**Autonomous floor sweeper for warehouses and factory halls**

**Who and why**
- We sell cleaning machines to warehouse and factory operators. They want floors swept daily without a driver, among staff, racks and trucks.

**Volume and cost**
- 400 a year.
- A premium product: reliable work matters more than the lowest price, but tooling must pay at this volume.

**Sweeping**
- 1,800 m² an hour on straight runs, up to walls and rack feet.
- Takes fine dust, screws, wood chips and film. Discharged air passes a class M filter.
- Holds 30 litres and 15 kg of dirt. One person empties it without tools.

**Size and mass**
- Passes a 1,050 mm gate and under a 400 mm beam, everything included.
- Turns round in a 1,500 mm aisle.
- At most 40 kg, so that two people can lift it.

**Duty and site**
- Dry indoor floors, with ramps up to 12%, also when full.
- 36 V supply, 120 W average draw, 4 hours on a charge.
- Main electronics protected to IP54.

**Safety**
- Detects people, obstacles and floor edges, and stops for them.
- Takes our 22 mm emergency-stop button (IEC 60947-5-1). The button stops all motors, and so does removing the dirt container.
- One person can draw a stopped machine aside on level floor.

**Must fit our charging dock**
- Two sprung contacts, one above the other, 10 mm above and below a height of 253 mm.
- They touch the machine's front 40 to 150 mm to either side of its middle.
- 42 V DC, 10 A.

**Open**
- Layout, processes and suppliers.

The designer's answer:

**What the brief asks of the machine**

At 0.7 m/s, 1,800 m²/h needs a swept width of 1,800 / (3,600 × 0.7) = 0.71 m. Full, the robot weighs 32 + 15 = 47 kg. A 12% ramp then pulls with 47 × 9.81 × 0.119 = 55 N, and rolling at 2% adds 9 N.

**1. Turning in the aisle: wheels across the middle**

Two driven wheels stand on the centre line of a round body and steer by their speed difference. The farthest points are the side brush tips, √(229.5² + 320²) + 228 = 622 mm from the centre, so the turning circle is 1,244 mm. With the driven axle 300 mm further back, the tips would reach 889 mm, a circle of 1.78 m, which fails.

**2. Sweeping to the wall: two side brushes and a short roller**

A single wide roller loses because the wheel drives outside it would leave about 140 mm unswept along a wall. Instead, two side brushes reach 457 mm from the middle and feed a roller 436 mm long.

The roller throws dirt up the front wall and back over itself. The hopper's mouth can then have its sill 123 mm above the floor, with room for dirt below it. A direct throw needs a mouth near the floor, which limits the filling height.

- **Roller drive:** a 0.36 N m motor at 3:1 gives 1.08 N m. At 700 rpm the tips run at 2π × 0.075 × 700/60 = 5.5 m/s.
- **Wear:** the bearing carriers slide 12 mm, square to the belt. This lowers the roller by 7.9 mm and changes the belt's centre distance by only 0.4 mm.
- **Coarse litter:** three slit rubber flaps close the front. The middle one hangs 60 mm ahead of the others, so it has room to swing up.
- **Side brushes:** each hangs on a screw that sets its pressure. It floats up by 1.8°, or 436 × sin 1.8° = 14 mm at the front tips.

**3. Keeping the roller long: belts to the wheels**

Two 150 mm gear motors on the wheel axis would leave 264 mm between them. They therefore sit 121 mm ahead of the axle and 26 mm higher, and drive through 2:1 toothed belts.

- **Torque:** the ramp needs (55 + 9) × 0.105 / 2 = 3.4 N m a wheel. The motor gives 2.8 × 2 = 5.6 N m, rated at 5 after losses. The rest is for brush drag.
- **Speed:** 130 rpm / 2 = 65 rpm, or 0.71 m/s.
- **Axle:** half the full weight is 230 N, doubled for floor joints to 460 N. At 44.5 mm beyond the outer bearing's centre this gives 20.5 N m, or 62 MPa in the 15 mm stainless axle. Even doubled for the keyway's notch, this stays below the 240 MPa or so that 303 bears in fatigue.
- **Structure:** a 2 mm stainless side plate and a 4 mm aluminium drive plate stand 53 mm apart on six spacers. The brush arm and tail arm swing in the same gap.

**4. Staying level with a full hopper: sprung tail castors**

The empty centre of mass is estimated at 94 mm ahead of the axle, so the main castor belongs in front. It carries 32 × 94/226 = 13 kg and leaves 19 kg on the wheels for grip.

With 15 kg of dirt 195 mm behind the axle, the centre moves to (32 × 94 − 15 × 195)/47 = 2 mm ahead. A ramp would then tip the robot back. Two small castors on sprung arms prevent this. They clear the floor by 1.5 mm when the hopper is light. At 30 N each they resist with 2 × 30 × 0.172 = 10.3 N m, against an estimated need of 7 N m. Fixed castors would lift the drive wheels at the foot of a ramp; these give way by 12.5°.

**5. Dust, dirt and emptying**

A 40 W blower draws through a 2 m² class M cartridge above the roller. A deflector keeps sweepings off it, and two thumb screws hold both.

The hopper slides on the side plates' rails. It squeezes a 10 mm foam gasket to 6.5 mm, held by a pawl and two magnets. To empty it, lift off the rear cover, raise the pawl and pull.

**6. Power, stopping and sensing**

- The battery is 36 V, 16 Ah. Two stainless strips across the front meet the dock.
- Two relays in series feed all motors. The stop button and the hopper's reed switch each open both relay circuits. The wheel brakes close without current.
- The main switch's PUSH position releases the brakes, and a handle pulls out by 150 mm.
- A lidar on top sees through 270°. A front camera, two side sensors and three drop sensors watch the front, the flanks and the floor below its beam.
- Seventeen M12 sockets in the electrical box let most leads be fitted with their plugs on. Ties keep leads off the roller belt and the wheels.
- The computer's 8 W leaves through a pad squeezed to 1 mm: 8 × 0.001/(3 × 0.044 × 0.030) = 2 K across it.

**Making 400 a year**

- **Chassis:** laser-cut and bent stainless 304 where dirt runs, aluminium 5052 for the drive plates, brush arms and box. Thin sheet cannot hold a thread, so it takes pressed-in nuts; rivets join the sheets.
- **Covers and brush cones:** vacuum-formed 3 mm ABS, trimmed by router. The tools are cheap; the shape needs rounded edges and sloped walls.
- **Hopper:** rotationally moulded HDPE, 3 mm, because it is large and hollow. Its corners are rounded throughout.
- **Wheels:** injection-moulded PA6-GF30 with spoke walls of about 3 mm, and a rubber tyre moulded on. At 800 a year with this many ribs, a tool should pay.
- **Axles, stubs, housings and hubs:** turned from stainless 303 and aluminium 6061.
- **Flaps, lips and gaskets:** die cut.
- **Keypad housing and sensor cups:** printed in PA12, with no tool.
- **Bought:** motors, belts, pulleys, bearings, castors, brushes, filter, blower, battery, lidar, camera and computer.

**Assembly and service**

1. Rivet tunnel, deck, top channel, bulkhead and side plates.
2. Fit lips, outer flaps, front castor, roller and roller drive.
3. Build each wheel drive on its plate, then screw it on with its tail arm.
4. Hang in the brush units; fit blower, filter and deflector.
5. Add the shelf with box and handle, the litter bay, charging strips, lamps and lidar.
6. Fit wheels, battery and brushes; plug in the leads.
7. Fit the front cover, then the grip; slide in the hopper, fit its pawl and set down the rear cover.

For a battery change, the rear cover, hopper, grip and front cover come off, the pack's lead is freed and the straps are unscrewed. The pack lifts over its front stop and comes out forward.

**Check against the brief**

Four changes called for below are not yet in the model that follows: bumper, drop sensors, ground clearance and brake release. All four hold up its release, the first two because people could be hurt.

- **1,800 m²/h, up to walls:** to be tested. The brushes reach 915 mm across, but lean forward and press mainly at the front; 714 mm of contact is enough.
- **Litter range:** to be tested.
- **Class M filter:** met by the cartridge. It has no automatic cleaner and must be taken out and knocked clean.
- **30 litres, 15 kg:** about 34 litres inside by estimate; how full it gets and the load are to be tested.
- **Emptying without tools:** no tool is needed, but a full hopper is about 17 kg to lift from near the floor. Whether one person may do so must be assessed to ISO 11228-1; if not, it needs a trolley to slide onto.
- **Gate and beam:** met, 916 mm wide over the bristles for 1,050 mm, and 347 mm high for 400 mm.
- **Aisle:** met, 1,244 mm over the brush tips for 1,500 mm; to be checked again once the front bumper's depth is known.
- **40 kg:** met by estimate, at 32 to 34 kg; the bumpers and the brakes' hand release must stay within the 6 kg left.
- **12% ramp:** missed until the ground clearance grows. Torque suffices only if the brushes drag by less than 2 × (5 − 3.4) / 0.105 = 30 N, to be measured; the passage is to be tested. At the ramp's foot only about 2 mm remains under the hopper; tyre wear and the settling of a full hopper take from that. The hopper's underside, and the side plates' lower edges and lip strips behind the axle, must be raised by at least what these two take, still to be worked out; this costs some of the 34 litres.
- **4 hours at 36 V and 120 W:** 36 × 16 / 120 = 4.8 h when new. Below 4 / 4.8 = 83% of its capacity, the pack falls short and must be replaced. The average draw is to be tested.
- **IP54:** to be tested on the electrical box. The body is open below.
- **People, obstacles and edges:** missed for want of a contact bumper and of drop sensors ahead of the wheels; the sensors fitted are to be tested. The lidar looks out more than 300 mm above the floor, so low obstacles depend on the other sensors. Only one drop sensor looks ahead, near the middle: on a slanting approach to an edge a wheel can get there first, so one must be added ahead of each wheel. A contact bumper that opens both relay circuits must be added ahead of the brush cones, where the dock cannot press it, and at the rear for backing out of the dock, where it must let the hopper out without tools. How far each must give depends on the stopping distance with a full hopper, to be measured from 0.7 m/s down a 12% ramp and, for the rear one, from backing speed on the level.
- **Emergency stop and hopper interlock:** provided in two channels, to be tested. The 22 mm button fits its 22.3 mm hole; its depth must be asked of the buyer, as 42 mm is free below the seat. Seated level with the keypad, at 288 mm, its top would lie 5 mm below the collar round it and 10 mm below the cover's bead. A boss therefore lifts its seat to 306 mm: the head stands from 312 to 317 mm, wholly above the collar at 304 mm and the bead at 309 mm.
- **Drawing aside:** missed with a flat battery; with charge, to be tested. Brake release needs battery charge, and the switch lies under the rear cover. The wheel brakes must also get a hand release that works with a flat battery, is reached from outside, frees both wheels with one hand while the other pulls the handle, and closes when let go; it may lengthen the motors.
- **Dock:** met in position: the strips span 25 to 172 mm to either side, and 1 to 15 mm above and below 253 mm. The cones stand about 95 mm and the bristles 205 mm ahead of them, so the buyer must confirm that the dock leaves room; contact and heating to be tested.
- **Cost:** not costed. Quotes must show that the tools pay at 400 a year, the wheel's mould above all.

One point stays open: when the front castor swivels, it bends the tips of the side brushes' bristles. If tests show too much wear, the castor must move back or the brushes shrink.

design.py (build123d, millimetres) builds the pieces and their assembly, and ends with product, the parts list, where each made piece names the folder of its shop programs. Part 1 of 5:

FILE: design.py
import functools
import itertools
import math

from build123d import *


# The front is -y. Plan angles run from the front toward +x.
SIDES = (-1, 1)
LOW = (Align.CENTER, Align.CENTER, Align.MIN)
HIGH = (Align.CENTER, Align.CENTER, Align.MAX)

# Covers
BODY_R, DECK_Z, DECK_EDGE, SKIN, SEAM = 355, 300, 9, 3, 10
FRONT_HEM, REAR_HEM, CHIN_HEM = 92, 90, 108
CHIN_Z, CHIN_IN = 178, 19  # the front draws in below this height, by so much at its hem
AXLE_Z, ARCH_R = 105, 122
FENDER_X, FENDER_LIP, FENDER_FOOT, FLANK_IN, DRAFT = 358, 126, 190, 4, 0.02
FENDER_CROWN = (850, 6000)  # radii in plan, before and behind the axle
WELL_R, RING_R, RING_W, RING_H = 52, 80, 28, 4  # lidar opening, and the bead round it
GUARD_TURN, RIB_END, GUARD_BOLTS = 32, 120, (100, 116)  # the ribs under the guard's legs
PANEL_W, PANEL_FRONT, STOP_Y, BROW_W, BROW_H = 58, 78, 200, 30, 9  # keypad window, and the bead round it
POST_Y, POST_D, POST_HOLE = 60, 8, 8.3
# Pockets, as corners (plan angle, z, radius): the rim on the skin, then the window
EYE_RIM = [(36.2, 287, 14), (41.5, 207, 19), (63.5, 239, 27), (65, 287, 21)]
EYE_WINDOW = [(38.8, 278, 8), (43.2, 226, 12), (61, 246, 17), (62.5, 278, 13)]
MOUTH_RIM = [(-34.3, 287, 15), (-34.3, 230, 15), (0, 217, 2500), (34.3, 230, 15), (34.3, 287, 15)]
MOUTH_WINDOW = [(-32.8, 280, 9), (-32.8, 237, 9), (0, 225, 2500), (32.8, 237, 9), (32.8, 280, 9)]
GRIP_RIM = [(-21, 250, 9), (-12.3, 175, 12), (12.3, 175, 12), (21, 250, 9)]
GRIP_FLOOR = [(-18, 241, 6), (-10.9, 186, 7), (10.9, 186, 7), (18, 241, 6)]
EYE_TURN, POCKET_TOP = 45, 280
EYE_DEEP, MOUTH_DEEP, GRIP_DEEP = (2.4, 0.14), (3.4, 0.05), (-1.5, 0.125)  # at the pockets' top, and more for each mm down
GRIP_WINDOW = [(-54, 240), (-54, 192), (54, 192), (54, 240)]  # x, z
CONE_NOTCH = [(92, CHIN_HEM), (139, 199), (251, 206), (284, 123), (303, 98), (330, FRONT_HEM)]  # x, z

# Side brushes and their cones
BRUSH_AT, BRUSH_LEAN = (229.5, -320, 12), 2  # the middle of the bristle tips
CONE_AT, CONE_LEAN = (210, -298, 51), 6.5  # the middle of the cone's foot
CONE_FOOT, CONE_TOP, CONE_H, CONE_EDGE, CONE_SKIRT = 140, 66, 142, 8, 9
TAIL_AT, TAIL_R = (125, 168), 14
TAIL_H, TAIL_EDGE, TAIL_BLEND = 13, 9, 44
CONE_BACK, CONE_TURN = 84, 34  # the open back lies so far behind the axis, and faces the robot's middle
SENSOR_H, SENSOR_Y, SENSOR_HOLE = 84, -12, 34


def polar(radius, angle, z=0):
    return Vector(radius * math.sin(math.radians(angle)), -radius * math.cos(math.radians(angle)), z)


GUARD_SCREWS = [polar(radius, side * GUARD_TURN, DECK_Z) for side in SIDES for radius in GUARD_BOLTS]


def corner_edges(corners):
    """The lines and arcs round corners (u, v, radius); the radius may be left off."""
    points, marks = [Vector(*corner[:2]) for corner in corners], []
    for k, (corner, p) in enumerate(zip(corners, points)):
        a, b, radius = (points[k - 1] - p).normalized(), (points[(k + 1) % len(points)] - p).normalized(), sum(corner[2:])
        half = math.radians(a.get_angle(b)) / 2
        marks.append((p + a * (radius / math.tan(half)), p + (a + b).normalized() * (radius / math.sin(half) - radius), p + b * (radius / math.tan(half))))
    edges = []
    for mark, after in zip(marks, marks[1:] + marks[:1]):
        if (mark[0] - mark[2]).length > 1e-6:
            edges.append(Edge.make_three_point_arc(*mark))
        if (mark[2] - after[0]).length > 1e-6:
            edges.append(Edge.make_line(mark[2], after[0]))
    return edges


def rounded(corners):
    """A flat outline with rounded corners."""
    face = Face(Wire(corner_edges(corners)))
    return face if face.normal_at().Z > 0 else Face(Wire(corner_edges(corners[::-1])))


def sunk(rings, wall):
    """The rings of a lofted skin, moved in by wall, square to the skin."""
    pairs = [(rings[max(k - 1, 0)], rings[min(k + 1, len(rings) - 1)]) for k in range(len(rings))]
    along = lambda a, p, b: (b - p) / (b - p).length ** 2 + (p - a) / (p - a).length ** 2
    return [[p - wall * along(ring[j - 1], p, ring[(j + 1) % len(ring)]).cross(above[j] - below[j]).normalized() for j, p in enumerate(ring)]
            for ring, (below, above) in zip(rings, pairs)]


def loop(points, like):
    """A smooth closed curve of four parts through points, which are spaced about as those of the ring like."""
    marks = [0, *itertools.accumulate((b - a).length for a, b in zip(like, like[1:] + like[:1]))]
    curve, cuts = Edge.make_spline(points, periodic=True, parameters=marks).geom_adaptor(), [k * len(points) // 4 for k in range(5)]
    return Wire([Edge.make_spline((points + points[:1])[a:b + 1], [Vector(curve.DN(marks[k], 1)) for k in (a, b)], parameters=marks[a:b + 1], scale=False)
                 for a, b in zip(cuts, cuts[1:])])


def levelled(ring, z):
    return [Vector(p.X, p.Y, z) for p in ring]


def drum_point(angle, z):
    """The covers' skin: a drum that draws in at the chin and swells to a fender round each wheel."""
    front = min(max((math.cos(math.radians(angle)) - 0.55) / 0.35, 0), 1)
    rear = min(max(1 - math.cos(math.radians(angle)) / 0.4, 0), 1)
    p = polar(BODY_R - FLANK_IN * math.sin(math.radians(angle)) ** 24 + DRAFT * (DECK_Z - z) * rear ** 2 * (3 - 2 * rear) - CHIN_IN * front ** 2 * (3 - 2 * front) * (max(CHIN_Z - z, 0) / (CHIN_Z - CHIN_HEM)) ** 1.6, angle, z)
    s = min(max((math.hypot(p.Y, max(z - AXLE_Z, 0)) + 2 * DRAFT * min(z - AXLE_Z - 40, 0) - FENDER_LIP) / (FENDER_FOOT - FENDER_LIP), 0), 1)
    swell = (FENDER_X + DRAFT * (AXLE_Z + ARCH_R - z) - p.Y ** 2 / (2 * FENDER_CROWN[p.Y > 0]) - abs(p.X)) * (1 - s) ** 3 * (1 + 3 * s)
    return p + Vector(math.copysign(1, p.X) * swell, 0, 0)


@functools.cache
def drum(wall):
    quarter = (0, 6, 11, 15, 18, 20.5, 23, 25.5, 28, 31, 34.5, 39, 45, 52, 60, 70, 80)  # degrees from the axle, close where the fender turns
    angles = [90 + half + a for half in (0, 180) for a in (*quarter, 90, *(180 - a for a in quarter[:0:-1]))]
    rings = sunk([[drum_point(angle, z) for angle in angles] for z in (80, 100, 120, 140, 160, 178, 194, 208, 222, 235, 248, 261, 274, 287, DECK_Z)], wall)
    rings[0], rings[-1] = levelled(rings[0], 80), levelled(rings[-1], DECK_Z - wall)
    solid = Solid.make_loft([loop(ring, [polar(1, angle) for angle in angles]) for ring in rings])
    return solid.fillet(DECK_EDGE - wall, solid.faces().sort_by(Axis.Z)[-1].edges())


def pocket_depth(deep, z):
    return deep[0] + deep[1] * (POCKET_TOP - z)


def pocket_rings(rim, window, deep):
    """Rings that roll over from the skin at the rim, and slope in through the window. The fourth is the window."""
    arc = math.radians(BODY_R)
    outer, inner = (corner_edges([(angle * arc, z, r) for angle, z, r in corners]) for corners in (rim, window))
    steps = [max(3, round(edge.length / 11)) for edge in outer]
    pairs = [(a @ (k / n), b @ (k / n)) for a, b, n in zip(outer, inner, steps) for k in range(n)]
    rows = [(-0.2, -0.12), (0.2, 0.09), (0.6, 0.47), (1, 1), (1.55, 2.05)]
    return [[polar(BODY_R - pocket_depth(deep, b.Y) * depth, (p := a + (b - a) * s).X / arc, p.Y) for a, b in pairs] for s, depth in rows]


def pocket(rim, window, deep, wall):
    """What a pocket takes out of the drum. Its floor lies a little behind the window."""
    like, out = pocket_rings(rim, window, deep)[2], polar(1, (rim[0][0] + rim[-1][0]) / 2)
    rings = sunk(pocket_rings(rim, window, deep), wall)
    ends = [loop([p + out * (reach - p.dot(out)) for p in ring], like) for ring, reach in ((rings[0], BODY_R + 30), (rings[-1], BODY_R - 90))]
    wires = [loop(ring, like) for ring in rings]
    sleeves = [Face.make_surface_from_curves(a, b) for end, wire in zip(ends, (wires[0], wires[-1])) for a, b in zip(end.edges(), wire.edges())]
    solid = Solid(Shell([*Shell.make_loft(wires).faces(), *sleeves, *map(Face, ends)])).fix()
    low, high = (BODY_R - 1.2 * pocket_depth(deep, z) - wall for z in (DECK_Z - 150, DECK_Z))
    return solid - Solid.make_cone(low, high, 150, Plane((0, 0, DECK_Z - 150), (0, 1, 0), (0, 0, 1)))


def facing(angle):
    """The upright plane through the middle that faces a plan angle; its y is up."""
    return Plane((0, 0, 0), polar(1, angle + 90), polar(1, angle))


def window_corners(window, deep, angle):
    """A pocket's window as seen from a plan angle: corners (across, z, radius)."""
    return [((BODY_R - pocket_depth(deep, z)) * math.sin(math.radians(at - angle)), z, radius) for at, z, radius in window]


def shell_between(outside, inside, *edges):
    """The wall between two bodies, open where the planes cut them; what lies behind the planes is left off."""
    for plane in edges:
        outside, inside = outside.split(plane), inside.split(plane)
    on = lambda face, plane: face.geom_type == GeomType.PLANE and abs(plane.to_local_coords(face.center()).Z) < 1e-4
    cap = lambda body, plane: next(face for face in body.faces() if on(face, plane))
    skins = [face for face in (*outside.faces(), *inside.faces()) if not any(on(face, plane) for plane in edges)]
    rims = [face for plane in edges for face in (cap(outside, plane) - cap(inside, plane)).faces()]
    return Solid(Shell(skins + rims)).fix()


def bead_section(at, width, height, wall, half=False):
    """A bead's section on the deck, its middle so far from the axis: a low arch that reaches 2 into the deck."""
    radius = (width ** 2 / 4 + height ** 2) / (2 * height) - wall
    on_arch = lambda turn: Vector(at + radius * math.sin(turn), DECK_Z + height - wall - radius * (1 - math.cos(turn)))
    end = math.acos(1 - (height + 2) / radius)
    if half:
        foot = Vector(at, on_arch(end).Y)
        return Face(Wire([Edge.make_three_point_arc(on_arch(0), on_arch(end / 2), on_arch(end)), Edge.make_line(on_arch(end), foot), Edge.make_line(foot, on_arch(0))]))
    return Face(Wire([Edge.make_three_point_arc(on_arch(-end), on_arch(0), on_arch(end)), Edge.make_line(on_arch(end), on_arch(-end))]))


def ring_bead(wall):
    with BuildPart() as bead:
        revolve(Plane.XZ * bead_section(RING_R, RING_W, RING_H, wall), Axis.Z)
    return bead.part


@functools.cache
def front_body(wall):
    """The front cover's outside (wall 0), or the room inside it, before it is trimmed."""
    eye = pocket(EYE_RIM, EYE_WINDOW, EYE_DEEP, wall)
    with BuildPart() as rib:  # a flat-topped rib for each leg of the guard
        for grow, z in ((3 * RING_H, DECK_Z - 2), (0, DECK_Z + RING_H + 0.5)):
            with BuildSketch(Plane.XY.offset(z - wall * 0.9)):
                with Locations((0, -(RING_R + 8 + RIB_END) / 2)):
                    SlotCenterToCenter(RIB_END - RING_R - 8, 16 + 2 * grow - 0.9 * wall, 90)
        loft()
    with BuildPart() as body:
        add(drum(wall))
        add(ring_bead(wall))
        for side in SIDES:
            add(rib.part.rotate(Axis.Z, side * GUARD_TURN))
        split(bisect_by=Plane.XZ.offset(-SEAM / 2))
        add(pocket(GRIP_RIM, GRIP_FLOOR, GRIP_DEEP, wall), mode=Mode.SUBTRACT)
        add([pocket(MOUTH_RIM, MOUTH_WINDOW, MOUTH_DEEP, wall), eye, eye.mirror(Plane.YZ)], mode=Mode.SUBTRACT)
    return body.part


def hem_outline():
    """What is cut from the front cover's foot, as seen from the front: corners (x, z, radius)."""
    (x0, z0), (x1, z1) = CONE_NOTCH[-2:]
    right = [*((x, z, 12) for x, z in CONE_NOTCH[:-1]), (x1 + (x1 - x0) / 2, z1 + (z1 - z0) / 2, 9), (x1 + (x1 - x0) / 2, 60, 9)]
    return [*right, *((-x, *rest) for x, *rest in reversed(right))]


def front_windows():
    """The openings of the front cover: the plan angle that each is cut from, and its corners."""
    eye = window_corners(EYE_WINDOW, EYE_DEEP, EYE_TURN)
    return [(0, window_corners(MOUTH_WINDOW, MOUTH_DEEP, 0)), (0, [(x, z, 6) for x, z in GRIP_WINDOW]), (0, hem_outline()),
            *((side * EYE_TURN, [(side * u, z, radius) for u, z, radius in eye]) for side in SIDES)]


def arch_outline():
    """A wheel arch, as seen from the side."""
    return rounded([(-ARCH_R, 0), (ARCH_R, 0), (ARCH_R, AXLE_Z + ARCH_R, ARCH_R), (-ARCH_R, AXLE_Z + ARCH_R, ARCH_R)])


@functools.cache
def front_shell():
    return shell_between(front_body(0), front_body(SKIN), Plane.XZ.offset(SEAM / 2), Plane.XY.offset(FRONT_HEM))


def make_front_cover():
    with BuildPart() as cover:
        add(front_shell())
        for angle, corners in front_windows():
            extrude(facing(angle).offset(100) * rounded(corners), BODY_R, dir=polar(1, angle), mode=Mode.SUBTRACT)
        extrude(Plane.YZ * arch_outline(), 400, both=True, mode=Mode.SUBTRACT)
        with Locations((0, 0, DECK_Z)):
            Cylinder(WELL_R, 30, mode=Mode.SUBTRACT)
        with Locations(*GUARD_SCREWS):
            Cylinder(1.7, 30, mode=Mode.SUBTRACT)
    return cover.part


def brow(wall):
    """The bead round the keypad: a half turn and two straights, which end round in the ring."""
    radius, section = PANEL_W / 2 + BROW_W / 2 + 4, functools.partial(bead_section, width=BROW_W, height=BROW_H, wall=wall)
    with BuildPart() as bead:
        revolve(Plane.XZ.offset(-STOP_Y) * section(radius), Axis((0, STOP_Y, 0), (0, 0, 1)), 180)
        for side in SIDES:
            extrude(Plane.XZ.offset(-STOP_Y) * section(side * radius), STOP_Y - PANEL_FRONT, dir=(0, -1, 0))
            revolve(Plane.XZ.offset(-PANEL_FRONT) * section(side * radius, half=True), Axis((side * radius, PANEL_FRONT, 0), (0, 0, -1)), 180)
    return bead.part


@functools.cache
def rear_body(wall):
    with BuildPart() as body:
        add(drum(wall))
        add(ring_bead(wall))
        add(brow(wall))
        split(bisect_by=Plane.XZ.offset(SEAM / 2), keep=Keep.BOTTOM)
    return body.part


def panel_outline(grow=0):
    half = PANEL_W / 2 + grow
    return rounded([(-half, PANEL_FRONT - grow, 5), (half, PANEL_FRONT - grow, 5), (half, STOP_Y + half, half), (-half, STOP_Y + half, half)])


@functools.cache
def rear_shell():
    return shell_between(rear_body(0), rear_body(SKIN), Plane.ZX.offset(SEAM / 2), Plane.XY.offset(REAR_HEM))


def make_rear_cover():
    with BuildPart() as cover:
        add(rear_shell())
        extrude(Plane.YZ * arch_outline(), 400, both=True, mode=Mode.SUBTRACT)
        with BuildSketch(Plane.XY.offset(DECK_Z)):
            Circle(WELL_R)
            add(panel_outline())
            with Locations((0, POST_Y)):
                Circle(POST_HOLE / 2)
        extrude(amount=15, both=True, mode=Mode.SUBTRACT)
    return cover.part


def cone_point(turn, h, share):
    """The inside of the cone, turn radians from its tail: a circle, drawn out by a share of the tail's length."""
    foot, far, tip = CONE_FOOT - SKIN, math.hypot(*TAIL_AT), TAIL_R - SKIN
    flank = math.acos((foot - tip) / far)
    off = abs(turn)
    if off < math.atan2(tip * math.sin(flank), far + tip * math.cos(flank)):
        reach = far * math.cos(off) + math.sqrt(tip ** 2 - (far * math.sin(off)) ** 2)
    else:
        reach = foot / math.cos(max(flank - off, 0))
    slope = (CONE_FOOT - CONE_TOP) / (CONE_H - CONE_SKIRT)
    radius = foot - slope * (math.hypot(h - CONE_SKIRT, 3) + h - CONE_SKIRT) / 2 - 0.1 * (min(h, CONE_SKIRT) - 4) + (reach - foot) * share
    angle = turn + math.atan2(TAIL_AT[1], TAIL_AT[0]) - math.radians(CONE_TURN)
    return Vector(radius * math.cos(angle), radius * math.sin(angle), h)


@functools.cache
def cone_body(wall):
    """The left cone's outside (wall 0), or the room inside it. Its open back faces +y."""
    turns = [(u := math.pi * (j / 32 - 1)) - 0.85 * math.sin(u) for j in range(64)]
    long = math.hypot(*TAIL_AT) + TAIL_R - CONE_FOOT
    spine = Wire(corner_edges([(long + 1, -12), (long - 0.5, TAIL_H, TAIL_EDGE), (0, TAIL_H + 7, TAIL_BLEND), (0, CONE_H - SKIN), (long + 1, CONE_H)])[:5])
    rows = [spine @ (0.45 * (k / 29) + 0.55 * (k / 29) ** 3) for k in range(30)]
    rings = sunk([[cone_point(turn, row.Y, row.X / long) for turn in turns] for row in rows], wall - SKIN)
    rings[0], rings[-1] = levelled(rings[0], -12), [Vector(p.X, p.Y, CONE_H - wall) - Vector(p.X, p.Y).normalized() * (0.3 * (SKIN - wall)) for p in rings[-1]]
    solid = Solid.make_loft([loop(ring, rings[8]) for ring in rings])
    return solid.fillet(CONE_EDGE - wall, solid.faces().sort_by(Axis.Z)[-1].edges())


SENSOR_PLANE = Plane(Location((0, 0, 0), (0, 0, -CONE_TURN)) * Plane.YZ.location * Location((SENSOR_Y, SENSOR_H)))


@functools.cache
def cone_shell():
    return shell_between(cone_body(0), cone_body(SKIN), Plane.XY, Plane.XZ.offset(-CONE_BACK))


@functools.cache
def make_left_cone():
    with BuildPart() as cone:
        add(cone_shell())
        with BuildSketch(SENSOR_PLANE):
            Circle(SENSOR_HOLE / 2)
        extrude(amount=CONE_FOOT, mode=Mode.SUBTRACT)
    return cone.part


def cone_place(side):
    return Location((side * CONE_AT[0], *CONE_AT[1:]), (CONE_LEAN, 0, side * CONE_TURN))


def make_right_cone():
    return make_left_cone().mirror(Plane.YZ)


# Chassis
X, Y, Z = Vector(1, 0, 0), Vector(0, 1, 0), Vector(0, 0, 1)
LIGHT, THIN, SHEET, THICK, PLATE, RUBBER = 1, 1.5, 2, 3, 4, 2
EDGE_BREAK = 0.3
SIDE_X, TUNNEL_Y, ROOF_Z, LIP_Z, FLOOR_Z, SHELF_Z, TINE_Z = 227, -80, 262, 62, 80, 222, 46
OUTER_X = SIDE_X + SHEET
ROLLER_Z, ROLLER_R, SLANT, BULKHEAD_OFF, HOPPER_GAP = 75, 75, 20, 80, 6.5
BULKHEAD_WAY = Y.rotate(Axis.X, SLANT)
BULKHEAD = Plane(Z * ROLLER_Z + BULKHEAD_WAY * BULKHEAD_OFF, -X, BULKHEAD_WAY)  # its rear face
THROAT_W, THROAT_H, THROAT_UP, GASKET_W, GASKET_T = 416, 126, 79, 10, 10  # the window that the sweepings fly through
FLAP_Z, REAR_LIP_Z, LIP_SCREWS_X = 70, 46, (-190, -65, 65, 190)
BAY_X, BAY_Y, SILL_Z = 76, -140, 12  # the bay in which the middle flap swings, and the lowest edge of the chassis
FLAP_L, FLAP_PITCH, FLAP_HOLES, FINGERS, SLIT_W, SLIT_Z = 146, 151, (-48, 48), 5, 2, 56
SIDE_LIP_Y, SIDE_LIP_Z, SIDE_LIP_L, SIDE_LIP_HOLES = 3, 21, 162, (-60, 60)
FRONT_CASTOR, TAIL_CASTOR = (60, 18, FLOOR_Z, 22, 1), (35, 14, 46, 12, 0.7)  # wheel, its width, height, trail, and the size of the head
CASTOR_Y, CASTOR_HOLES = -248, 48  # it trails between the side brushes, and bends their bristles' tips aside when it swivels
TAIL_Y, TAIL_OUT, TAIL_PIVOT, TAIL_STOP, TAIL_LIFT = 160, 7, (76, 64), (52, 90), 12.5  # the tail castors give way at the foot of a 12% ramp
TAIL_Z = TAIL_CASTOR[2] + 1.5  # they just clear the floor while the hopper is light, so that the wheels keep their grip
SPRING_WIRE, SPRING_R, SPRING_TURNS, SPRING_PITCH, SPRING_LEGS, SPRING_FREE = 3.5, 10, 8, 3.8, (38, 40), -60  # wound up to 3 N m as fitted: 30 N on each tail castor
DROP_SENSOR, DROP_HOLES, DROP_FRONT, DROP_REAR = (26, 14, 10), 18, (-318, 57, 205), (72, 32, -45)  # y, z, and the beam's direction
DECK_FRONT, GUSSET_X, GUSSET_Y, GUSSET_Z = -300, 40, (-298, -129, -90), 182
BLOCK_W, BLOCK_L, BLOCK_H, SOCKET_D, SOCKET_DEEP = 30, 24, 20, 6, 12
BLOCK_Z, TAB_X, TAB_Y = DECK_Z - SKIN - BLOCK_H / 2, 208, -6

# Drives. A belt is its length, pitch, width, the two counts of teeth, and its direction from the driven shaft.
WHEEL_BELT, ROLLER_BELT = (400, 5, 15, 40, 20, 168), (513, 3, 9, 60, 20, 131)
WHEEL_X, WHEEL_W, RIM_R, RIM_W, SPOKES = 338, 32, 87, 28, 6
DRIVE_X, WHEEL_BELT_X, ROLLER_BELT_X = 282, 307, 245  # the drive plate's inner face, and the belts' middles
BRUSH_PIVOT, BRUSH_LIFT, SPACER_D = (-112, 48), 1.8, 14
SPACERS_AT = [(-48, 38), (-52, 205), (14, 178), TAIL_STOP, TAIL_PIVOT, BRUSH_PIVOT]
FORK_X, FORK_W, BUSH_D = (OUTER_X + DRIVE_X) / 2, 50, 16  # tail arms and brush arms swing between the side plate and the drive plate
SPACER_UNDER = 0.03  # the bushes ask for reamed seats, H7, and for a spacer that is h9 once anodised
SWITCH_AT, SWITCH_BODY, SWITCH_HOLES, SWITCH_TURN = (0, 240), (43, 43, 39), 36, 120
BELT_GUARD_GAP, BELT_GUARD_ALONG, BELT_GUARD_ENDS, KEY_HOLE = 32, (-39, 72), ((-45, 39), (149, 23)), 10  # along the belt: the posts, and the ends with their half widths
GEAR_MOTOR_D, ROLLER_MOTOR_D, MOTOR_SLOT, PULLEY_HUB = 42, 57, 8, 7
FACE_MOUNT, FLANGE_MOUNT = (25, 35, GEAR_MOTOR_D, 45), (22, 50, 60, 0)  # a motor's pilot, circle of holes, flange, and first hole
WHEEL_MOTOR_L, BRUSH_MOTOR_L, ROLLER_MOTOR_L, MOTOR_KEY = 150, 100, 80, (3, 1.2)  # the key: its width, and how far it stands out
AXLE_D, KEY_W, KEY_L, KEY_X, KEY_PLAY, HOUSING_PCD = 15, 5, 40, 328.5, 0.3, 58
WHEEL_PCD, TRIM_PCD, TRIM_RING, TRIM_SPOKE, TRIM_EYE = 40, 152, (68, 83), 20, 30
WEAR, WEAR_WAY = 12, ROLLER_BELT[-1] + 90  # a worn roller is lowered by up to so much, square to its belt
CARRIER_T, CARRIER_ALONG, ROLLER_BEARING, BEARING_FLANGE = 6, (-35, 60), (12, 28, 8), (30.5, 1.8)
CORE, CORE_WALL, CORE_L, SHELL_R, SHELL_SEAT, CROSS_BOLTS_X = 25, 2, 448, 28, 21, (-204, 0, 204)
ARM_TOP, DISC_TOP, DISC_T, HUB_PCD, RING_PCD = 56, 32, 3, 44, 134  # heights above the bristle tips
HANGER_AT, BUFFER, FEET_V, BRACKET_V = (206, -203), (16, 5), (-73, 67), (-26, 56)  # the hanger lies as near its fork as the cone allows
NOSE_AT, NOSE_R, EAR_V = (CONE_AT[0] - BRUSH_AT[0], 26), 129, (172, 224)
EAR_RELIEF, NECK_L, NECK_R = 3, 20, 20  # the ears' bends end in round reliefs, from which the neck sweeps out into the arm
HANGER_LUG = (173, HANGER_AT[1] - 13, 10)  # where the lug leaves the deck's slanted edge, and its corners' radius
BRUSH_R, TUFTS = 228, 84

# Turned pieces: where each starts along its axis, then its steps (diameter, length)
AXLE = (0, [(15.01, 9), (19, 13.5), (15.01, 9), (14.97, 52.5)])
AXLE_X, SLEEVE_X, SEAL_X = 266.5, 298, 299.5
HOUSING = (-19, [(43.9, 11), (68, 8), (43.9, 24.5)])
HOUSING_BORE = (-19, [(32, 35), (28, 1.5), (30, 7)])
CIRCLIP_GROOVE = (33.7, -17, 1.3)  # DIN 472, 32 x 1.2: diameter, start, width
SLEEVE, SLEEVE_BORE = (0, [(18, 10)]), (0, [(AXLE_D, 10)])
SPACER, SPACER_BORE = (0, [(SPACER_D - SPACER_UNDER, DRIVE_X - OUTER_X)]), (0, [(6.6, DRIVE_X - OUTER_X)])
IDLE_STUB = (-40, [(20.7, 40), (24, 2), (16, 1.2), (12.01, 8.5)])
DRIVE_STUB = (-40, [*IDLE_STUB[1], (9.97, 23)])
WHEEL_HUB, WHEEL_HUB_BORE = (-14, [(24, 13.8), (50, 8), (23.9, 5.4)]), (-14, [(AXLE_D, 27.2)])
BRUSH_HUB, BRUSH_HUB_BORE = (-DISC_T, [(19.8, DISC_T), (56, 8), (24, 10)]), (-DISC_T, [(10, 21)])
BAR_Z, BAR_D, BAR_L, BAR_SOCKET, BAR_EDGE = 338, 12, 100, 8, 1
AXLE_TAP, POST_TAP, RAIL_TAP, KEYWAY = 16, 14, 14, 3  # depths
POST = (-SKIN, [(POST_D - 0.1, SKIN), (12, 2), (POST_D - 0.1, BAR_Z - DECK_Z - BAR_D / 2 + BAR_SOCKET - 3)])
BAR = (-BAR_L / 2, [(BAR_D, BAR_L)])

# Air and supply
FILTER_W, FILTER_H, FILTER_L, FILTER_Z, FILTER_BOLT_X = 410, 80, 85, 217, 196
BLOWER_X, BLOWER_D, BLOWER_H, INLET_D, BLOWER_EARS = -112, 100, 35, 60, (108, 44)
BATTERY, PAD_T, PAD_SQUEEZE, PAD_X, STRAPS_Y, STRAP_W = (130, 185, 85), 10, 3, 48, (-260, -170), 25
DECK_TOP, BATTERY_Y = FLOOR_Z + THICK, GUSSET_Y[1] - BATTERY[1] / 2
BATTERY_Z = DECK_TOP + PAD_T - PAD_SQUEEZE
CLEAT_X, CLEAT_H, CLEAT_PLAY = (-52, -20), 6, 1.5  # the battery's front stop, and how far it stands above the pack's underside
BOX_W, BOX_L, BOX_H, BOX_Y, BOX_FLANGE, ENTRY_Z = 250, 132, 58, -238, 18, 266
BOX_Z, POST_H, BOARD_T, LID_FOAM, LID_GAP = SHELF_Z + SHEET, 8, 1.6, 4, 2.5
BOARD, BOARD_Y, BOARD_HOLES = (232, 62), -211.5, [(x, y) for x in (-112, 0, 112) for y in (-26, 26)]
COMPUTER, COMPUTER_Y, COMPUTER_HOLES = (100, 54), -271, [(x, y) for x in (-45, 45) for y in (-22, 22)]
ENTRY_PITCH, END_ENTRIES, FRONT_ENTRIES, ANTENNA_X = 26, ((-216, ENTRY_Z), (-242, ENTRY_Z), (-268, ENTRY_Z), (-255, 240)), (-56, 0, 56), -36
SPREADER, SPREADER_GAP, GAP_PAD = (44, 30), 1, 1.25  # the computer's heat goes through the squeezed pad into the box's floor, and on into the shelf
SENSOR_LEAD, BATTERY_LEAD = 4, 6.5
TIE_W, TIE_T, TIE_HEAD, TIE_HOLE, TIE_PITCH = 3.6, 1.2, (6.2, 6.4, 4), 5, 10  # a cable tie, and the pair of holes that it passes
TIES_Y, TIE_Z, DECK_TIE_AT = (-100, 38), 168, (-76, -222)  # they keep the leads off the roller's belt, the wheels and the bristles

# Front: charging strips, camera, lamps and the pull-out handle
STRIP_R, STRIP_Z, STRIP_TURN, STRIP_GAP, STRIP_MID, STRIP_END = 343.5, 253, 30, 2, 24, 15
WINDOW_W, WINDOW_H, STUD_TURN, STUD_UP = 50, 22, 17, 11
BACKING_T, BACKING_TURN, BACKING_H, WING_TURN, WING_W = 3, 34, 60, 31, 24
CAMERA_Y, LAMP_X, LAMP_Y, LAMP_Z, PIN_X = -326, 255, -180, 254, 248
RAIL_W, RAIL_H, RAIL_Z, RAIL_FRONT, RAIL_BACK, RAIL_PORT = 40, 20, 208, -349, -85, 10
GUIDE_T, GUIDE_H, GUIDE_BOLT_X, GUIDES_Y = 12, 32, 30, (-290, -241)
PULL = RAIL_BACK - GUIDES_Y[1] - GUIDE_T / 2
GRIP_W, GRIP_FOOT, GRIP_FLAT, GRIP_Z, GRIP_TURN = 168, 124, 60, (196, 222), 10

# Top: lidar, guard and keypad
CHANNEL_W, CHANNEL_H, CHANNEL_Y = 72, 22, (-72, 264)
LIDAR_W, LIDAR_BASE, LIDAR_H, LIDAR_D, LIDAR_STUDS = 50, 30, 70, 44, [(18, -31), (-18, 31)]
CHANNEL_Z, RIB_Z, GUARD_Z, LEG_OFF, LEG_TOP, LEG_FOOT = ROOF_Z + THIN, DECK_Z + RING_H + 0.5, 337, 8, (88, 108), (92, 126)
KEYS_Y, KEY_PITCH, MAT, MAT_Z, PANEL_Z = 121, (23, 24), (46, 72), 281.5, 288
MAT_ROOF = MAT_Z + 0.8  # the board squeezes the mat against it
STOP_Z, STOP_WELL = DECK_Z + BROW_H - 3, 19  # the stop button's seat: its head begins 6 higher, clear of the bead; and the radius of the well for its nut
KEYS = [(i * KEY_PITCH[0] / 2, j * KEY_PITCH[1]) for j in (-1, 0, 1) for i in SIDES]
MAT_HOLES = [(0, side * KEY_PITCH[1] / 2) for side in SIDES]

# Hopper but for its skirt
HOPPER_R, HOPPER_X, HOPPER_TOP, HOPPER_WALL, HOPPER_EDGE, HOPPER_ROOT, SKIRT_R, SKIRT_CORNER = 349.5, 318, 294, 3, 6, 4, 359, (357, 126)
PAN_X, PAN_Z, PAN_BACK, GROOVE_X, GROOVE_Z, CATCH_X, CATCH_UP, STRIKE_T = 205.2, (19, 35), 265, 44, 256, 150, -16, 1.5
HOPPER_FACE, HOPPER_DEEP = BULKHEAD.offset(HOPPER_GAP), 298
CASTOR_WELL_X, CASTOR_WELL_Z, HOLD_Z, HOLD_H, HOLD_DEEP = (226, 297), 82, 232, 32, 22  # room for a tail castor, and a finger groove in each side
KEEPER_Y, KEEPER_TOP, KEEPER_W, KEEPER_FOOT, REED_Y, MAGNET_Y = 298, 279, 76, 30, 251.5, 279
PAWL_AT, PAWL_LIFT, PAWL_BUSH = (252, 276), 20, (8, 5)

CLEARANCE = {3: 3.4, 4: 4.5, 5: 5.5, 6: 6.6, 8: 8.4}
CLINCH = {3: (4.2, 6.3, 1.5), 4: (5.4, 7.9, 2), 5: (6.4, 8.7, 2), 6: (8.7, 11, 4)}  # hole, body, height
RIVET_HOLE = 4.2


def seat(point, way):
    """Where a fastener's head bears; way points out of the work."""
    return Location(Plane(point, Y if abs(way.X) > 0.9 else X, way))


def flank(side, x, y, z):
    """A place on one side of the robot, its z pointing outward."""
    return Location(Plane((side * x, y, z), Y, X * side))


def behind(places, grip):
    """The places on the far face of what is fastened."""
    return [place * Location((0, 0, -grip), (180, 0, 0)) for place in places]


def on_circle(place, pcd, count, start=0):
    return [place * Rot(0, 0, start + 360 * k / count) * Pos(pcd / 2, 0) for k in range(count)]


def lifted(places, height):
    return [place * Pos(0, 0, height) for place in places]


def facing_front(x, y, z):
    return Location(Plane((x, y, z), X, -Y))


def along_belt(side, x, at, belt):
    """A place on one side of the robot, its x along a belt."""
    return flank(side, x, *at) * Rot(0, 0, side * belt[-1])


def motor_holes(place, mount):
    return on_circle(place, mount[1], 4, mount[3])


def slant_y(z, off=0):
    """The bulkhead's rear face at a height, or a plane so far behind it."""
    return (BULKHEAD_OFF + off - (z - ROLLER_Z) * BULKHEAD_WAY.Z) / BULKHEAD_WAY.Y


def pitch_radius(pitch, teeth):
    return pitch * teeth / (2 * math.pi)


def centres(belt):
    length, pitch, _, large, small, _ = belt
    rest = length - pitch * (large + small) / 2
    return (rest + math.sqrt(rest ** 2 - 8 * pitch_radius(pitch, large - small) ** 2)) / 4


def motor_at(belt, z):
    return centres(belt) * math.cos(math.radians(belt[-1])), z + centres(belt) * math.sin(math.radians(belt[-1]))


def brush_place(side, up=0):
    return Location((side * BRUSH_AT[0], *BRUSH_AT[1:]), (BRUSH_LEAN, 0, 0)) * Pos(0, 0, up)


def drop_place(side, x, y, z, beam):
    """The face that a drop sensor lies on; it looks along x."""
    return flank(side, x, y, z) * Rot(0, 0, side * beam)


def sensor_place(side):
    """The floor of a cone's sensor cup, turned to the slope of the flank."""
    foot, way = SENSOR_PLANE.from_local_coords((0, 0, 76)), SENSOR_PLANE.z_dir
    return cone_place(side) * Location(Plane((side * foot.X, foot.Y, foot.Z), Z, (side * way.X, way.Y, 0))) * Rot(0, 0, side * 12)


def round_front(radius, angle, z):
    return Location(Plane(polar(radius, angle, z), polar(1, angle + 90), polar(1, angle)))


WHEEL_MOTOR_AT, ROLLER_MOTOR_AT = motor_at(WHEEL_BELT, AXLE_Z), motor_at(ROLLER_BELT, ROLLER_Z)
ON_BULKHEAD, LIP_Y = BULKHEAD.location, slant_y(LIP_Z) - THIN
BACKING_R = STRIP_R - BACKING_T
WING_R = math.sqrt(BACKING_R ** 2 - (WING_W / 2) ** 2)
FLIP = Rot(180, 0, 0)

# Rivets
DECK_RIVETS = [seat((x, TUNNEL_Y + THIN, FLOOR_Z + 15), Y) for x in (-180, -60, 60, 180)]
CHANNEL_RIVETS = [seat((x, y, ROOF_Z - THIN), -Z) for x in (-20, 20) for y in (-62, -44)]
ROOF_RIVETS = [seat((x, 3, ROOF_Z - 2 * THIN), -Z) for x in (-190, -70, 70, 190)]
TUNNEL_RIVETS = [flank(side, OUTER_X, y, z) for side in SIDES for y, z in ((-69, 76), (-69, 160), (-69, 238), (-30, 251))]
BULKHEAD_RIVETS = [flank(side, OUTER_X, *tuple(BULKHEAD.from_local_coords((0, up, -11)))[1:]) for side in SIDES for up in (-14, 55, 140)]
DECK_SIDE_RIVETS = [flank(side, OUTER_X, y, FLOOR_Z + 15) for side in SIDES for y in (-130, -166)]
SHELF_RIVETS = [flank(side, OUTER_X, y, SHELF_Z - 11) for side in SIDES for y in (-178, -212)]
LAMP_RIVETS = [flank(side, OUTER_X + THIN, -210, z) for side in SIDES for z in (234, 252)]
GUSSET_RIVETS = [seat((side * (GUSSET_X + 12), y, FLOOR_Z - THIN), -Z) for side in SIDES for y in (-119, -100)]
KEEPER_RIVETS = [seat((side * 26, KEEPER_Y - 21, GROOVE_Z + THICK), Z) for side in SIDES]
STRIKE_RIVETS = [HOPPER_FACE.location * Pos(side * CATCH_X + x, CATCH_UP, -STRIKE_T) * FLIP for side in SIDES for x in (-22, 22)]

# Screws, and the nuts that are pressed into the sheet behind them
FLAPS = [facing_front(k * FLAP_PITCH, TUNNEL_Y if k else BAY_Y, FLAP_Z) for k in (*SIDES, 0)]
FLAP_SCREWS, BAY_SCREWS = ([place * Pos(x, 0, RUBBER + THIN) for place in places for x in FLAP_HOLES] for places in (FLAPS[:2], FLAPS[2:]))
LIP_SCREWS = [seat((x, LIP_Y - RUBBER - THIN, REAR_LIP_Z), -Y) for x in LIP_SCREWS_X]
SIDE_LIP_SCREWS = [flank(side, SIDE_X - RUBBER - THIN, SIDE_LIP_Y + y, SIDE_LIP_Z) * FLIP for side in SIDES for y in SIDE_LIP_HOLES]
FILTER_SCREWS = [seat((side * FILTER_BOLT_X, TUNNEL_Y + THIN + FILTER_L + LIGHT, FILTER_Z), Y) for side in SIDES]
BLOWER_PLACE = Location(Plane((BLOWER_X, TUNNEL_Y, FILTER_Z), X, -Y))
BLOWER_SCREWS = [BLOWER_PLACE * Pos(i * BLOWER_EARS[0] / 2, j * BLOWER_EARS[1] / 2, 3) for i in SIDES for j in SIDES]
CASTOR_PLACE = Location((0, CASTOR_Y, FLOOR_Z), (0, 0, -90))
TAIL_CASTORS = [Location((side * (FORK_X + TAIL_OUT), TAIL_Y, TAIL_Z), (0, 0, -90)) for side in SIDES]
CASTOR_SCREWS = [seat((i * CASTOR_HOLES / 2, CASTOR_Y + j * CASTOR_HOLES / 2, FLOOR_Z - 2), -Z) for i in SIDES for j in SIDES]
STRAP_SCREWS = [seat((side * (BATTERY[0] / 2 + 12), y, FLOOR_Z), -Z) for y in STRAPS_Y for side in SIDES]
HANGER_Z = Plane(brush_place(1, ARM_TOP - PLATE)).intersect(Axis((HANGER_AT[0], HANGER_AT[1] - 6, 0), Z)).Z  # where the arm lies on its washer's edge
HANGER_WASHERS, BUFFERS = ([seat((side * HANGER_AT[0], HANGER_AT[1], z), -Z) for side in SIDES] for z in (HANGER_Z, FLOOR_Z))
HANGER_SCREWS = lifted(HANGER_WASHERS, 1.6)
SPACER_SCREWS, PIVOT_SCREWS = ([flank(side, DRIVE_X + PLATE, *at) for side in SIDES for at in places] for places in (SPACERS_AT[:-1], SPACERS_AT[-1:]))
CARRIERS = [along_belt(side, OUTER_X, (0, ROLLER_Z), ROLLER_BELT) for side in SIDES]
CARRIER_SCREWS = [place * Pos(along, side * WEAR / 2, CARRIER_T) for side, place in zip(SIDES, CARRIERS) for along in CARRIER_ALONG]
DROP_SENSORS = [*(drop_place(side, DRIVE_X + PLATE, *DROP_REAR) for side in SIDES), drop_place(-1, -DROP_SENSOR[2] / 2, *DROP_FRONT)]
REAR_DROP_SCREWS, FRONT_DROP_SCREWS = ([place * Pos(way * DROP_HOLES / 2, 0, DROP_SENSOR[2]) for place in places for way in SIDES] for places in (DROP_SENSORS[:2], DROP_SENSORS[2:]))
GUIDE_SCREWS = [seat((side * GUIDE_BOLT_X, y, SHELF_Z - GUIDE_H), -Z) for y in GUIDES_Y for side in SIDES]
LID_SCREWS = [seat((i * (BOX_W / 2 + 10), BOX_Y + j * 45, BOX_Z + BOX_H + LID_GAP + THIN), Z) for i in SIDES for j in SIDES]
BACKING_SCREWS = [round_front(STRIP_R, side * WING_TURN, STRIP_Z + up) for side in SIDES for up in (-10, 16)]
BRACKET_SCREWS = [brush_place(side, ARM_TOP - PLATE) * Pos(u, v) * FLIP for side in SIDES for v in FEET_V for u in (-10, 10)]
FLAP_NUTS, BAY_NUTS, LIP_NUTS = (behind(screws, RUBBER + 2 * THIN) for screws in (FLAP_SCREWS, BAY_SCREWS, LIP_SCREWS))
FILTER_NUTS, BLOWER_NUTS = behind(FILTER_SCREWS, LIGHT + FILTER_L + THIN), behind(BLOWER_SCREWS, 3 + THIN)
CASTOR_NUTS, STRAP_NUTS = behind(CASTOR_SCREWS, THICK + 2), behind(STRAP_SCREWS, THICK + THIN)
HANGER_NUTS, (SPACER_NUTS, PIVOT_NUTS) = behind(BUFFERS, THICK), (behind(screws, DRIVE_X + PLATE - SIDE_X) for screws in (SPACER_SCREWS, PIVOT_SCREWS))
REAR_DROP_NUTS, FRONT_DROP_NUTS = behind(REAR_DROP_SCREWS, DROP_SENSOR[2] + PLATE), behind(FRONT_DROP_SCREWS, DROP_SENSOR[2] + THICK)
SIDE_LIP_NUTS, CARRIER_NUTS = behind(SIDE_LIP_SCREWS, THIN + RUBBER + SHEET), behind(CARRIER_SCREWS, CARRIER_T + SHEET)
GUIDE_NUTS, LID_POSTS = behind(GUIDE_SCREWS, GUIDE_H + SHEET + THIN), [place * Pos(0, 0, -LID_GAP - 2 * THIN) for place in LID_SCREWS]
BACKING_NUTS, BRACKET_NUTS = behind(BACKING_SCREWS, STRIP_R - WING_R + SHEET), behind(BRACKET_SCREWS, PLATE + SHEET)

# Screws into tapped holes, inserts and plastics
BELT_GUARD_POSTS = [along_belt(side, DRIVE_X + PLATE, (0, AXLE_Z), WHEEL_BELT) * Pos(along, 0) for side in SIDES for along in BELT_GUARD_ALONG]
HOUSING_SCREWS = [place for side in SIDES for place in on_circle(flank(side, DRIVE_X + PLATE, 0, AXLE_Z), HOUSING_PCD, 4, 45)]
WHEEL_MOTOR_SCREWS = [place for side in SIDES for place in motor_holes(along_belt(side, DRIVE_X + PLATE, WHEEL_MOTOR_AT, WHEEL_BELT), FLANGE_MOUNT)]
ROLLER_MOTOR_SCREWS = motor_holes(along_belt(1, OUTER_X, ROLLER_MOTOR_AT, ROLLER_BELT), FLANGE_MOUNT)
BRUSH_MOTOR_SCREWS = [place for side in SIDES for place in motor_holes(brush_place(side, ARM_TOP - PLATE) * FLIP, FACE_MOUNT)]
SWITCH_PLACE = flank(1, DRIVE_X, *SWITCH_AT) * Rot(0, 0, SLANT)
SWITCH_SCREWS = [SWITCH_PLACE * Pos(i * SWITCH_HOLES / 2, j * SWITCH_HOLES / 2, PLATE) for i in SIDES for j in SIDES]
DISC_SCREWS = [place for side in SIDES for place in on_circle(brush_place(side, DISC_TOP - DISC_T) * FLIP, HUB_PCD, 3, 60)]
RING_SCREWS = [place for side in SIDES for place in on_circle(brush_place(side, DISC_TOP), RING_PCD, 3)]
CROSS_BOLTS = [seat((x, 0, ROLLER_Z + SHELL_SEAT), Z) for x in CROSS_BOLTS_X]
COVER_SCREWS = [seat((side * TAB_X, TAB_Y + SHEET, BLOCK_Z), Y) for side in SIDES]

RAIL_SCREWS = [seat((side * RAIL_PORT, RAIL_BACK + SHEET, RAIL_Z), Y) for side in SIDES]
GRIP_SCREWS = [seat((side * RAIL_PORT, RAIL_FRONT - PLATE, RAIL_Z), -Y) for side in SIDES]
CAMERA_SCREWS = [seat((side * 16, CAMERA_Y + SHEET, STRIP_Z), Y) for side in SIDES]
PANEL_SCREWS = [seat((side * x, y, ROOF_Z), -Z) for side in SIDES for x, y in ((24, 166), (19, 216))]
KEYPAD_SCREWS = [seat((x, KEYS_Y + y, MAT_Z - BOARD_T), -Z) for x, y in MAT_HOLES]
BOARD_POSTS = [Pos(x, at + y, BOX_Z) for at, holes in ((BOARD_Y, BOARD_HOLES), (COMPUTER_Y, COMPUTER_HOLES)) for x, y in holes]
BOARD_SCREWS = [place * Pos(0, 0, POST_H + BOARD_T) for place in BOARD_POSTS]

# Studs, sockets, grommets and cable ties
REED_PINS, PAWL_PINS = [Pos(side * 7, REED_Y, ROOF_Z) for side in SIDES], [flank(1, CHANNEL_W / 2, *PAWL_AT) * FLIP]
MAGNET_PINS = [Pos(place.position.X, MAGNET_Y, GROOVE_Z) for place in REED_PINS]
LIDAR_PINS = [Pos(x, y, ROOF_Z) for x, y in LIDAR_STUDS]
GUARD_PINS = [seat((p.X, p.Y, RIB_Z + THIN), -Z) for p in GUARD_SCREWS]
COVER_PINS = [seat((side * PIN_X, LAMP_Y + THIN, BLOCK_Z), -Y) for side in SIDES]
STRIP_PINS = [round_front(STRIP_R, side * STUD_TURN, STRIP_Z + side * STUD_UP) * FLIP for side in SIDES]
REAR_SOCKETS = {k: seat((k * ENTRY_PITCH, BOX_Y + BOX_L / 2, ENTRY_Z), Y) * Rot(0, 0, 90) for k in range(-4, 5)}  # an angled plug leaves along x
END_SOCKETS = {(side, k): flank(side, BOX_W / 2, *at) for side in SIDES for k, at in enumerate(END_ENTRIES)}
POWER_SOCKETS = [*(REAR_SOCKETS[k] for k in (-4, -3, -2, 2, 3, 4)), END_SOCKETS[1, 0]]
SIGNAL_SOCKETS = [*(REAR_SOCKETS[k] for k in (-1, 0, 1)), *(place for key, place in END_SOCKETS.items() if key != (1, 0))]
GROMMETS = [seat((x, BOX_Y - BOX_L / 2, STRIP_Z), -Y) for x in FRONT_ENTRIES]
PLATE_TIES = [flank(side, DRIVE_X + PLATE, y, TIE_Z) for side in SIDES for y in TIES_Y[::-1]]  # the last takes the battery's lead too
DECK_TIES = [Location((*DECK_TIE_AT, DECK_TOP), (0, 0, 90))]
PLATE_TIE_HOLES, DECK_TIE_HOLES = ([place * Pos(0, way * TIE_PITCH / 2) for place in places for way in SIDES] for places in (PLATE_TIES, DECK_TIES))
SOCKET_HOLE, SOCKET_SEAL, ANTENNA_SEAL, GROMMET_HOLE, STRIP_SLEEVE = 16.2, (16, 20, 1.2), (12, 18, 1.2), 16, 7


def bend_radius(t):
    return t if t < 3 else 1.5 * t


def bent_section(points, t):
    """The section of a bent strip: points run along one face, and the metal lies to their left."""
    points, near, far = [Vector(p) for p in points], [], []
    lefts = [Z.cross(b - a).normalized() for a, b in zip(points, points[1:])]
    for p, a, b in zip(points, lefts[:1] + lefts, lefts + lefts[-1:]):
        turn, q = a.cross(b).Z, p + (a + b) * (t / (1 + a.dot(b)))
        near.append((p.X, p.Y, bend_radius(t) + t * (turn > 0) if a != b else 0))
        far.append((q.X, q.Y, bend_radius(t) + t * (turn < 0) if a != b else 0))
    return rounded(near + far[::-1])


def flange(middle, out, up, width, t, leg, angle=90):
    """Adds a bend that starts at middle on the sheet's inner face, runs out and turns up, and its leg: a length, or corners. Gives the leg's inner face."""
    middle, across = Vector(middle), out.cross(up)
    hinge = Axis(middle + up * bend_radius(t), across)
    revolve(Face(Wire.make_polygon([middle + across * (i * width / 2) - up * j for i, j in ((-1, 0), (1, 0), (1, t), (-1, t))])), hinge, angle)
    face = Plane(hinge.position - up.rotate(hinge, angle) * bend_radius(t), across, up.rotate(hinge, angle))
    corners = leg if isinstance(leg, list) else [(-width / 2, 0), (width / 2, 0), (width / 2, leg, 3), (-width / 2, leg, 3)]
    extrude(face * rounded(corners), t, dir=-face.z_dir)
    return face


def pierce(places, d, reach=6):
    with Locations(*places):
        Cylinder(d / 2, 2 * reach, mode=Mode.SUBTRACT)


def brushed(sheet, t, below=math.inf):
    """A sheet piece too long for the tumbler: those runs of its outline that reach below a height are broken on both sides"""
    with BuildPart() as piece:
        add(sheet)
        sides = faces().filter_by(lambda face: face.area > 0.55 * t * sum(edge.length for edge in face.edges()))  # wider than a cut face
        outline = [edge for side in sides for edge in side.outer_wire().edges()]
        chamfer([edge for edge in outline if outline.count(edge) == 1 and edge.center().Z < below], EDGE_BREAK)
    return piece.part


def blind_hole(place, d, depth):
    """A drilled hole that ends in the drill's point."""
    revolve(place * half_section((0, 0), (d / 2, 0), (d / 2, -depth), (0, -depth - 0.3 * d)), Axis(place), mode=Mode.SUBTRACT)


def mirrored(corners):
    """An outline from its half at +u."""
    return [*corners, *((-u, *rest) for u, *rest in reversed(corners) if u)]


def steps_outline(steps, edge=0.5, sense=1):
    """The points (radius, z) along turned steps with their edges broken; sense is -1 for a bore."""
    z, points, radii = steps[0], [], [d / 2 for d, _ in steps[1]]
    run = lambda rise: 0.6 if 0 < rise < 0.1 else rise  # a slight step is a taper
    for k, (radius, (_, length)) in enumerate(zip(radii, steps[1])):
        low, high = (min(edge, length / 4, max(sense * (radius - radii[j]), 0) if 0 <= j < len(radii) else edge) for j in (k - 1, k + 1))
        points += [(radius - sense * low, z), (radius, z + run(low)), (radius, z + length - run(high)), (radius - sense * high, z + length)]
        z += length
    return list(dict.fromkeys((round(r, 4), round(z, 4)) for r, z in points))


def turned_section(steps, bore=None, edge=0.5):
    outer = steps_outline(steps, edge)
    inner = steps_outline(bore, min(edge, 0.3), -1) if bore else [(0, outer[0][1]), (0, outer[-1][1])]
    return Plane.XZ * rounded(outer + inner[::-1])


def half_section(*corners):
    return Plane.XZ * rounded(list(corners))


# Chassis


@functools.cache
def side_plate_as_cut():
    """Carries the roller and a wheel drive; its tine carries the hopper"""
    tine, ear = TINE_Z - 2 * SHEET, BLOCK_Z + 8
    with BuildPart() as plate:
        with BuildSketch(Plane.YZ.offset(SIDE_X)):
            add(rounded([(-84, SILL_Z, 5), (80, SILL_Z, 20), (230, 33, 3), (230, tine, 4), (slant_y(tine), tine, 8), (slant_y(ROOF_Z), ROOF_Z, 3), (TAB_Y - SHEET, ROOF_Z, 3), (TAB_Y - SHEET, ear),
                         (-50, ear, 8), (-84, ROOF_Z, 8), (-226, ROOF_Z, 5), (-226, 200, 8), (-178, 160, 12), (-178, FLOOR_Z - 1, 5), (-135, FLOOR_Z - 1, 5), (-126, 35, 8), (-84, 35, 5)]))
            with Locations((0, ROLLER_Z)):  # the roller comes up through a keyhole, and its bearing slides in the slot
                Rectangle(18, ROLLER_Z, align=(Align.CENTER, Align.MAX), mode=Mode.SUBTRACT)
                with PolarLocations(WEAR / 2, 1, WEAR_WAY):
                    SlotCenterToCenter(WEAR, BEARING_FLANGE[0] + 1.5, mode=Mode.SUBTRACT)
            with Locations(WHEEL_MOTOR_AT):
                SlotCenterToCenter(MOTOR_SLOT, GEAR_MOTOR_D + 4, WHEEL_BELT[-1], mode=Mode.SUBTRACT)
            motor_slots(ROLLER_MOTOR_AT, ROLLER_BELT[-1])
        extrude(amount=SHEET)
        flange((SIDE_X, 168, tine), Z, -X, 112, SHEET, 16)
        flange((SIDE_X, TAB_Y - SHEET, BLOCK_Z), Y, -X, 16, SHEET, 28)
        pierce(TUNNEL_RIVETS + BULKHEAD_RIVETS + DECK_SIDE_RIVETS + SHELF_RIVETS + LAMP_RIVETS, RIVET_HOLE)
        pierce(SPACER_NUTS + PIVOT_NUTS, CLINCH[6][0], 3)
        pierce(SIDE_LIP_NUTS, CLINCH[4][0])
        pierce(CARRIER_NUTS, CLINCH[5][0])
        pierce(COVER_SCREWS, CLEARANCE[5])
    return plate.part


@functools.cache
def make_left_side_plate():
    return brushed(side_plate_as_cut(), SHEET, TINE_Z - 4 * SHEET)


def make_right_side_plate():
    return make_left_side_plate().mirror(Plane.YZ)


def motor_slots(at, way):
    """The slots in which a motor slides: in to take its belt, and out to tighten it. Its screws lie clear of pinion and belt."""
    pilot, pcd, _, first = FLANGE_MOUNT
    with Locations(at):
        SlotCenterToCenter(MOTOR_SLOT, pilot + 0.4, way, mode=Mode.SUBTRACT)
        with PolarLocations(pcd / 2, 4, way + first, rotate=False):
            SlotCenterToCenter(MOTOR_SLOT, CLEARANCE[4], way, mode=Mode.SUBTRACT)


def make_tunnel():
    """Front wall and roof of the roller's chamber"""
    half = SIDE_X - 2 * THIN
    with BuildPart() as tunnel:
        extrude(Plane.YZ * bent_section([(slant_y(ROOF_Z) - 1, ROOF_Z), (TUNNEL_Y, ROOF_Z), (TUNNEL_Y, LIP_Z)], THIN), half, both=True)
        for side in SIDES:
            flange((side * half, TUNNEL_Y + THIN, 156), X * side, Y, 180, THIN, 15)
            flange((side * half, -28, ROOF_Z - THIN), X * side, -Z, 52, THIN, 15)
        pierce(DECK_RIVETS + CHANNEL_RIVETS + ROOF_RIVETS + TUNNEL_RIVETS, RIVET_HOLE, 4)
        pierce(FLAP_NUTS + BLOWER_NUTS, CLINCH[4][0])
        pierce(FILTER_NUTS, CLINCH[5][0])
        pierce([BLOWER_PLACE], INLET_D)
    return tunnel.part


def make_deflector():
    """Turns the sweepings back over the roller, and keeps them off the filter, whose thumb screws hold it"""
    wall, floor, rise = TUNNEL_Y + THIN, FILTER_Z - FILTER_H / 2 - LIGHT, 24
    back = wall + FILTER_L - bend_radius(LIGHT)
    with BuildPart() as deflector:
        extrude(Plane.YZ * bent_section([(back, floor), (wall + rise, floor), (wall, floor - rise + 1)], LIGHT), FILTER_W / 2, both=True)
        for side in SIDES:
            flange((side * FILTER_BOLT_X, back, floor), Y, Z, FILTER_W - 2 * FILTER_BOLT_X, LIGHT, FILTER_Z - floor + 9)
        pierce(FILTER_SCREWS, CLEARANCE[5])
    return deflector.part


def make_litter_bay():
    """Sets the middle flap ahead of the roller, so that it has room to swing up over coarse litter"""
    under, half, front, back = FLOOR_Z - THIN, BAY_X - 2 * THIN, BAY_Y + 2 * THIN, TUNNEL_Y - 0.5
    drop, long = under - THIN - SILL_Z, (back - front) / 2
    with BuildPart() as bay:
        extrude(Plane.XY.offset(under) * rounded(mirrored([(half, front), (half, back)])), THIN)
        flange((0, front, under), -Y, -Z, 2 * half - 4, THIN, under - THIN - LIP_Z)
        for side in SIDES:
            cheek = [(long, 0), (long, drop, 3), (-long - 6, drop, 6), (-long - 6, 12, 3), (-long, 0)]
            flange((side * half, front + long, under), X * side, -Z, 2 * long, THIN, [(side * u, *rest) for u, *rest in cheek])
        pierce(GUSSET_RIVETS, RIVET_HOLE)
        pierce(BAY_NUTS, CLINCH[4][0])
    return bay.part


def make_bulkhead():
    """The chamber's rear wall, which the hopper seals against"""
    half, top = SIDE_X - 2 * THIN, ROOF_Z - THIN
    with BuildPart() as wall:
        extrude(Plane.YZ * bent_section([(slant_y(LIP_Z), REAR_LIP_Z - 9), (slant_y(LIP_Z), LIP_Z), (slant_y(top), top), (-4, top)], THIN), half, both=True)
        for side in SIDES:
            flange(BULKHEAD.from_local_coords((-side * half, 63.5, -THIN)), X * side, -BULKHEAD_WAY, 175, THIN, 15)
        with BuildSketch(BULKHEAD):
            with Locations((0, THROAT_UP)):
                RectangleRounded(THROAT_W, THROAT_H, 10)
        extrude(amount=-THIN, mode=Mode.SUBTRACT)
        pierce(ROOF_RIVETS + BULKHEAD_RIVETS, RIVET_HOLE, 4)
        pierce(LIP_NUTS, CLINCH[4][0])
    return wall.part


def make_hopper_gasket():
    with BuildPart() as gasket:
        with BuildSketch():
            RectangleRounded(THROAT_W + 2 * GASKET_W, THROAT_H + 2 * GASKET_W, 16)
            RectangleRounded(THROAT_W, THROAT_H, 10, mode=Mode.SUBTRACT)
        extrude(amount=GASKET_T)
    return gasket.part


def clamped_strip(above, below, t, length=2 * SIDE_X - 6, holes=LIP_SCREWS_X):
    """A strip along one of the chamber's edges, with the holes for the lips' screws at y = 0."""
    with BuildPart() as strip:
        with BuildSketch():
            with Locations((0, (above - below) / 2)):
                RectangleRounded(length, above + below, 2)
            with Locations(*((x, 0) for x in holes)):
                Circle(CLEARANCE[4] / 2, mode=Mode.SUBTRACT)
        extrude(amount=t)
    return strip.part


def clamp_strip_as_cut():
    return clamped_strip(8, 8, THIN)


def make_clamp_strip():
    return brushed(clamp_strip_as_cut(), THIN)


def flap_outline():
    """Slit into fingers, which let litter in one by one."""
    low, top, half = 2 - FLAP_Z, SLIT_Z - FLAP_Z, SLIT_W / 2
    slits = [FLAP_L * (k / FINGERS - 0.5) for k in range(1, FINGERS)]
    return [(FLAP_L / 2, low, 2), (FLAP_L / 2, 8, 2), (-FLAP_L / 2, 8, 2), (-FLAP_L / 2, low, 2),
            *(corner for x in slits for corner in ((x - half, low, 1), (x - half, top, half), (x + half, top, half), (x + half, low, 1)))]


@functools.cache
def make_front_flap():
    with BuildPart() as flap:
        extrude(rounded(flap_outline()), RUBBER)
        pierce([Pos(x, 0) for x in FLAP_HOLES], CLEARANCE[4])
    return flap.part


@functools.cache
def make_flap_strip():
    return clamped_strip(8, 8, THIN, FLAP_L, FLAP_HOLES)


def make_rear_lip():
    return clamped_strip(8, REAR_LIP_Z - 2, RUBBER)
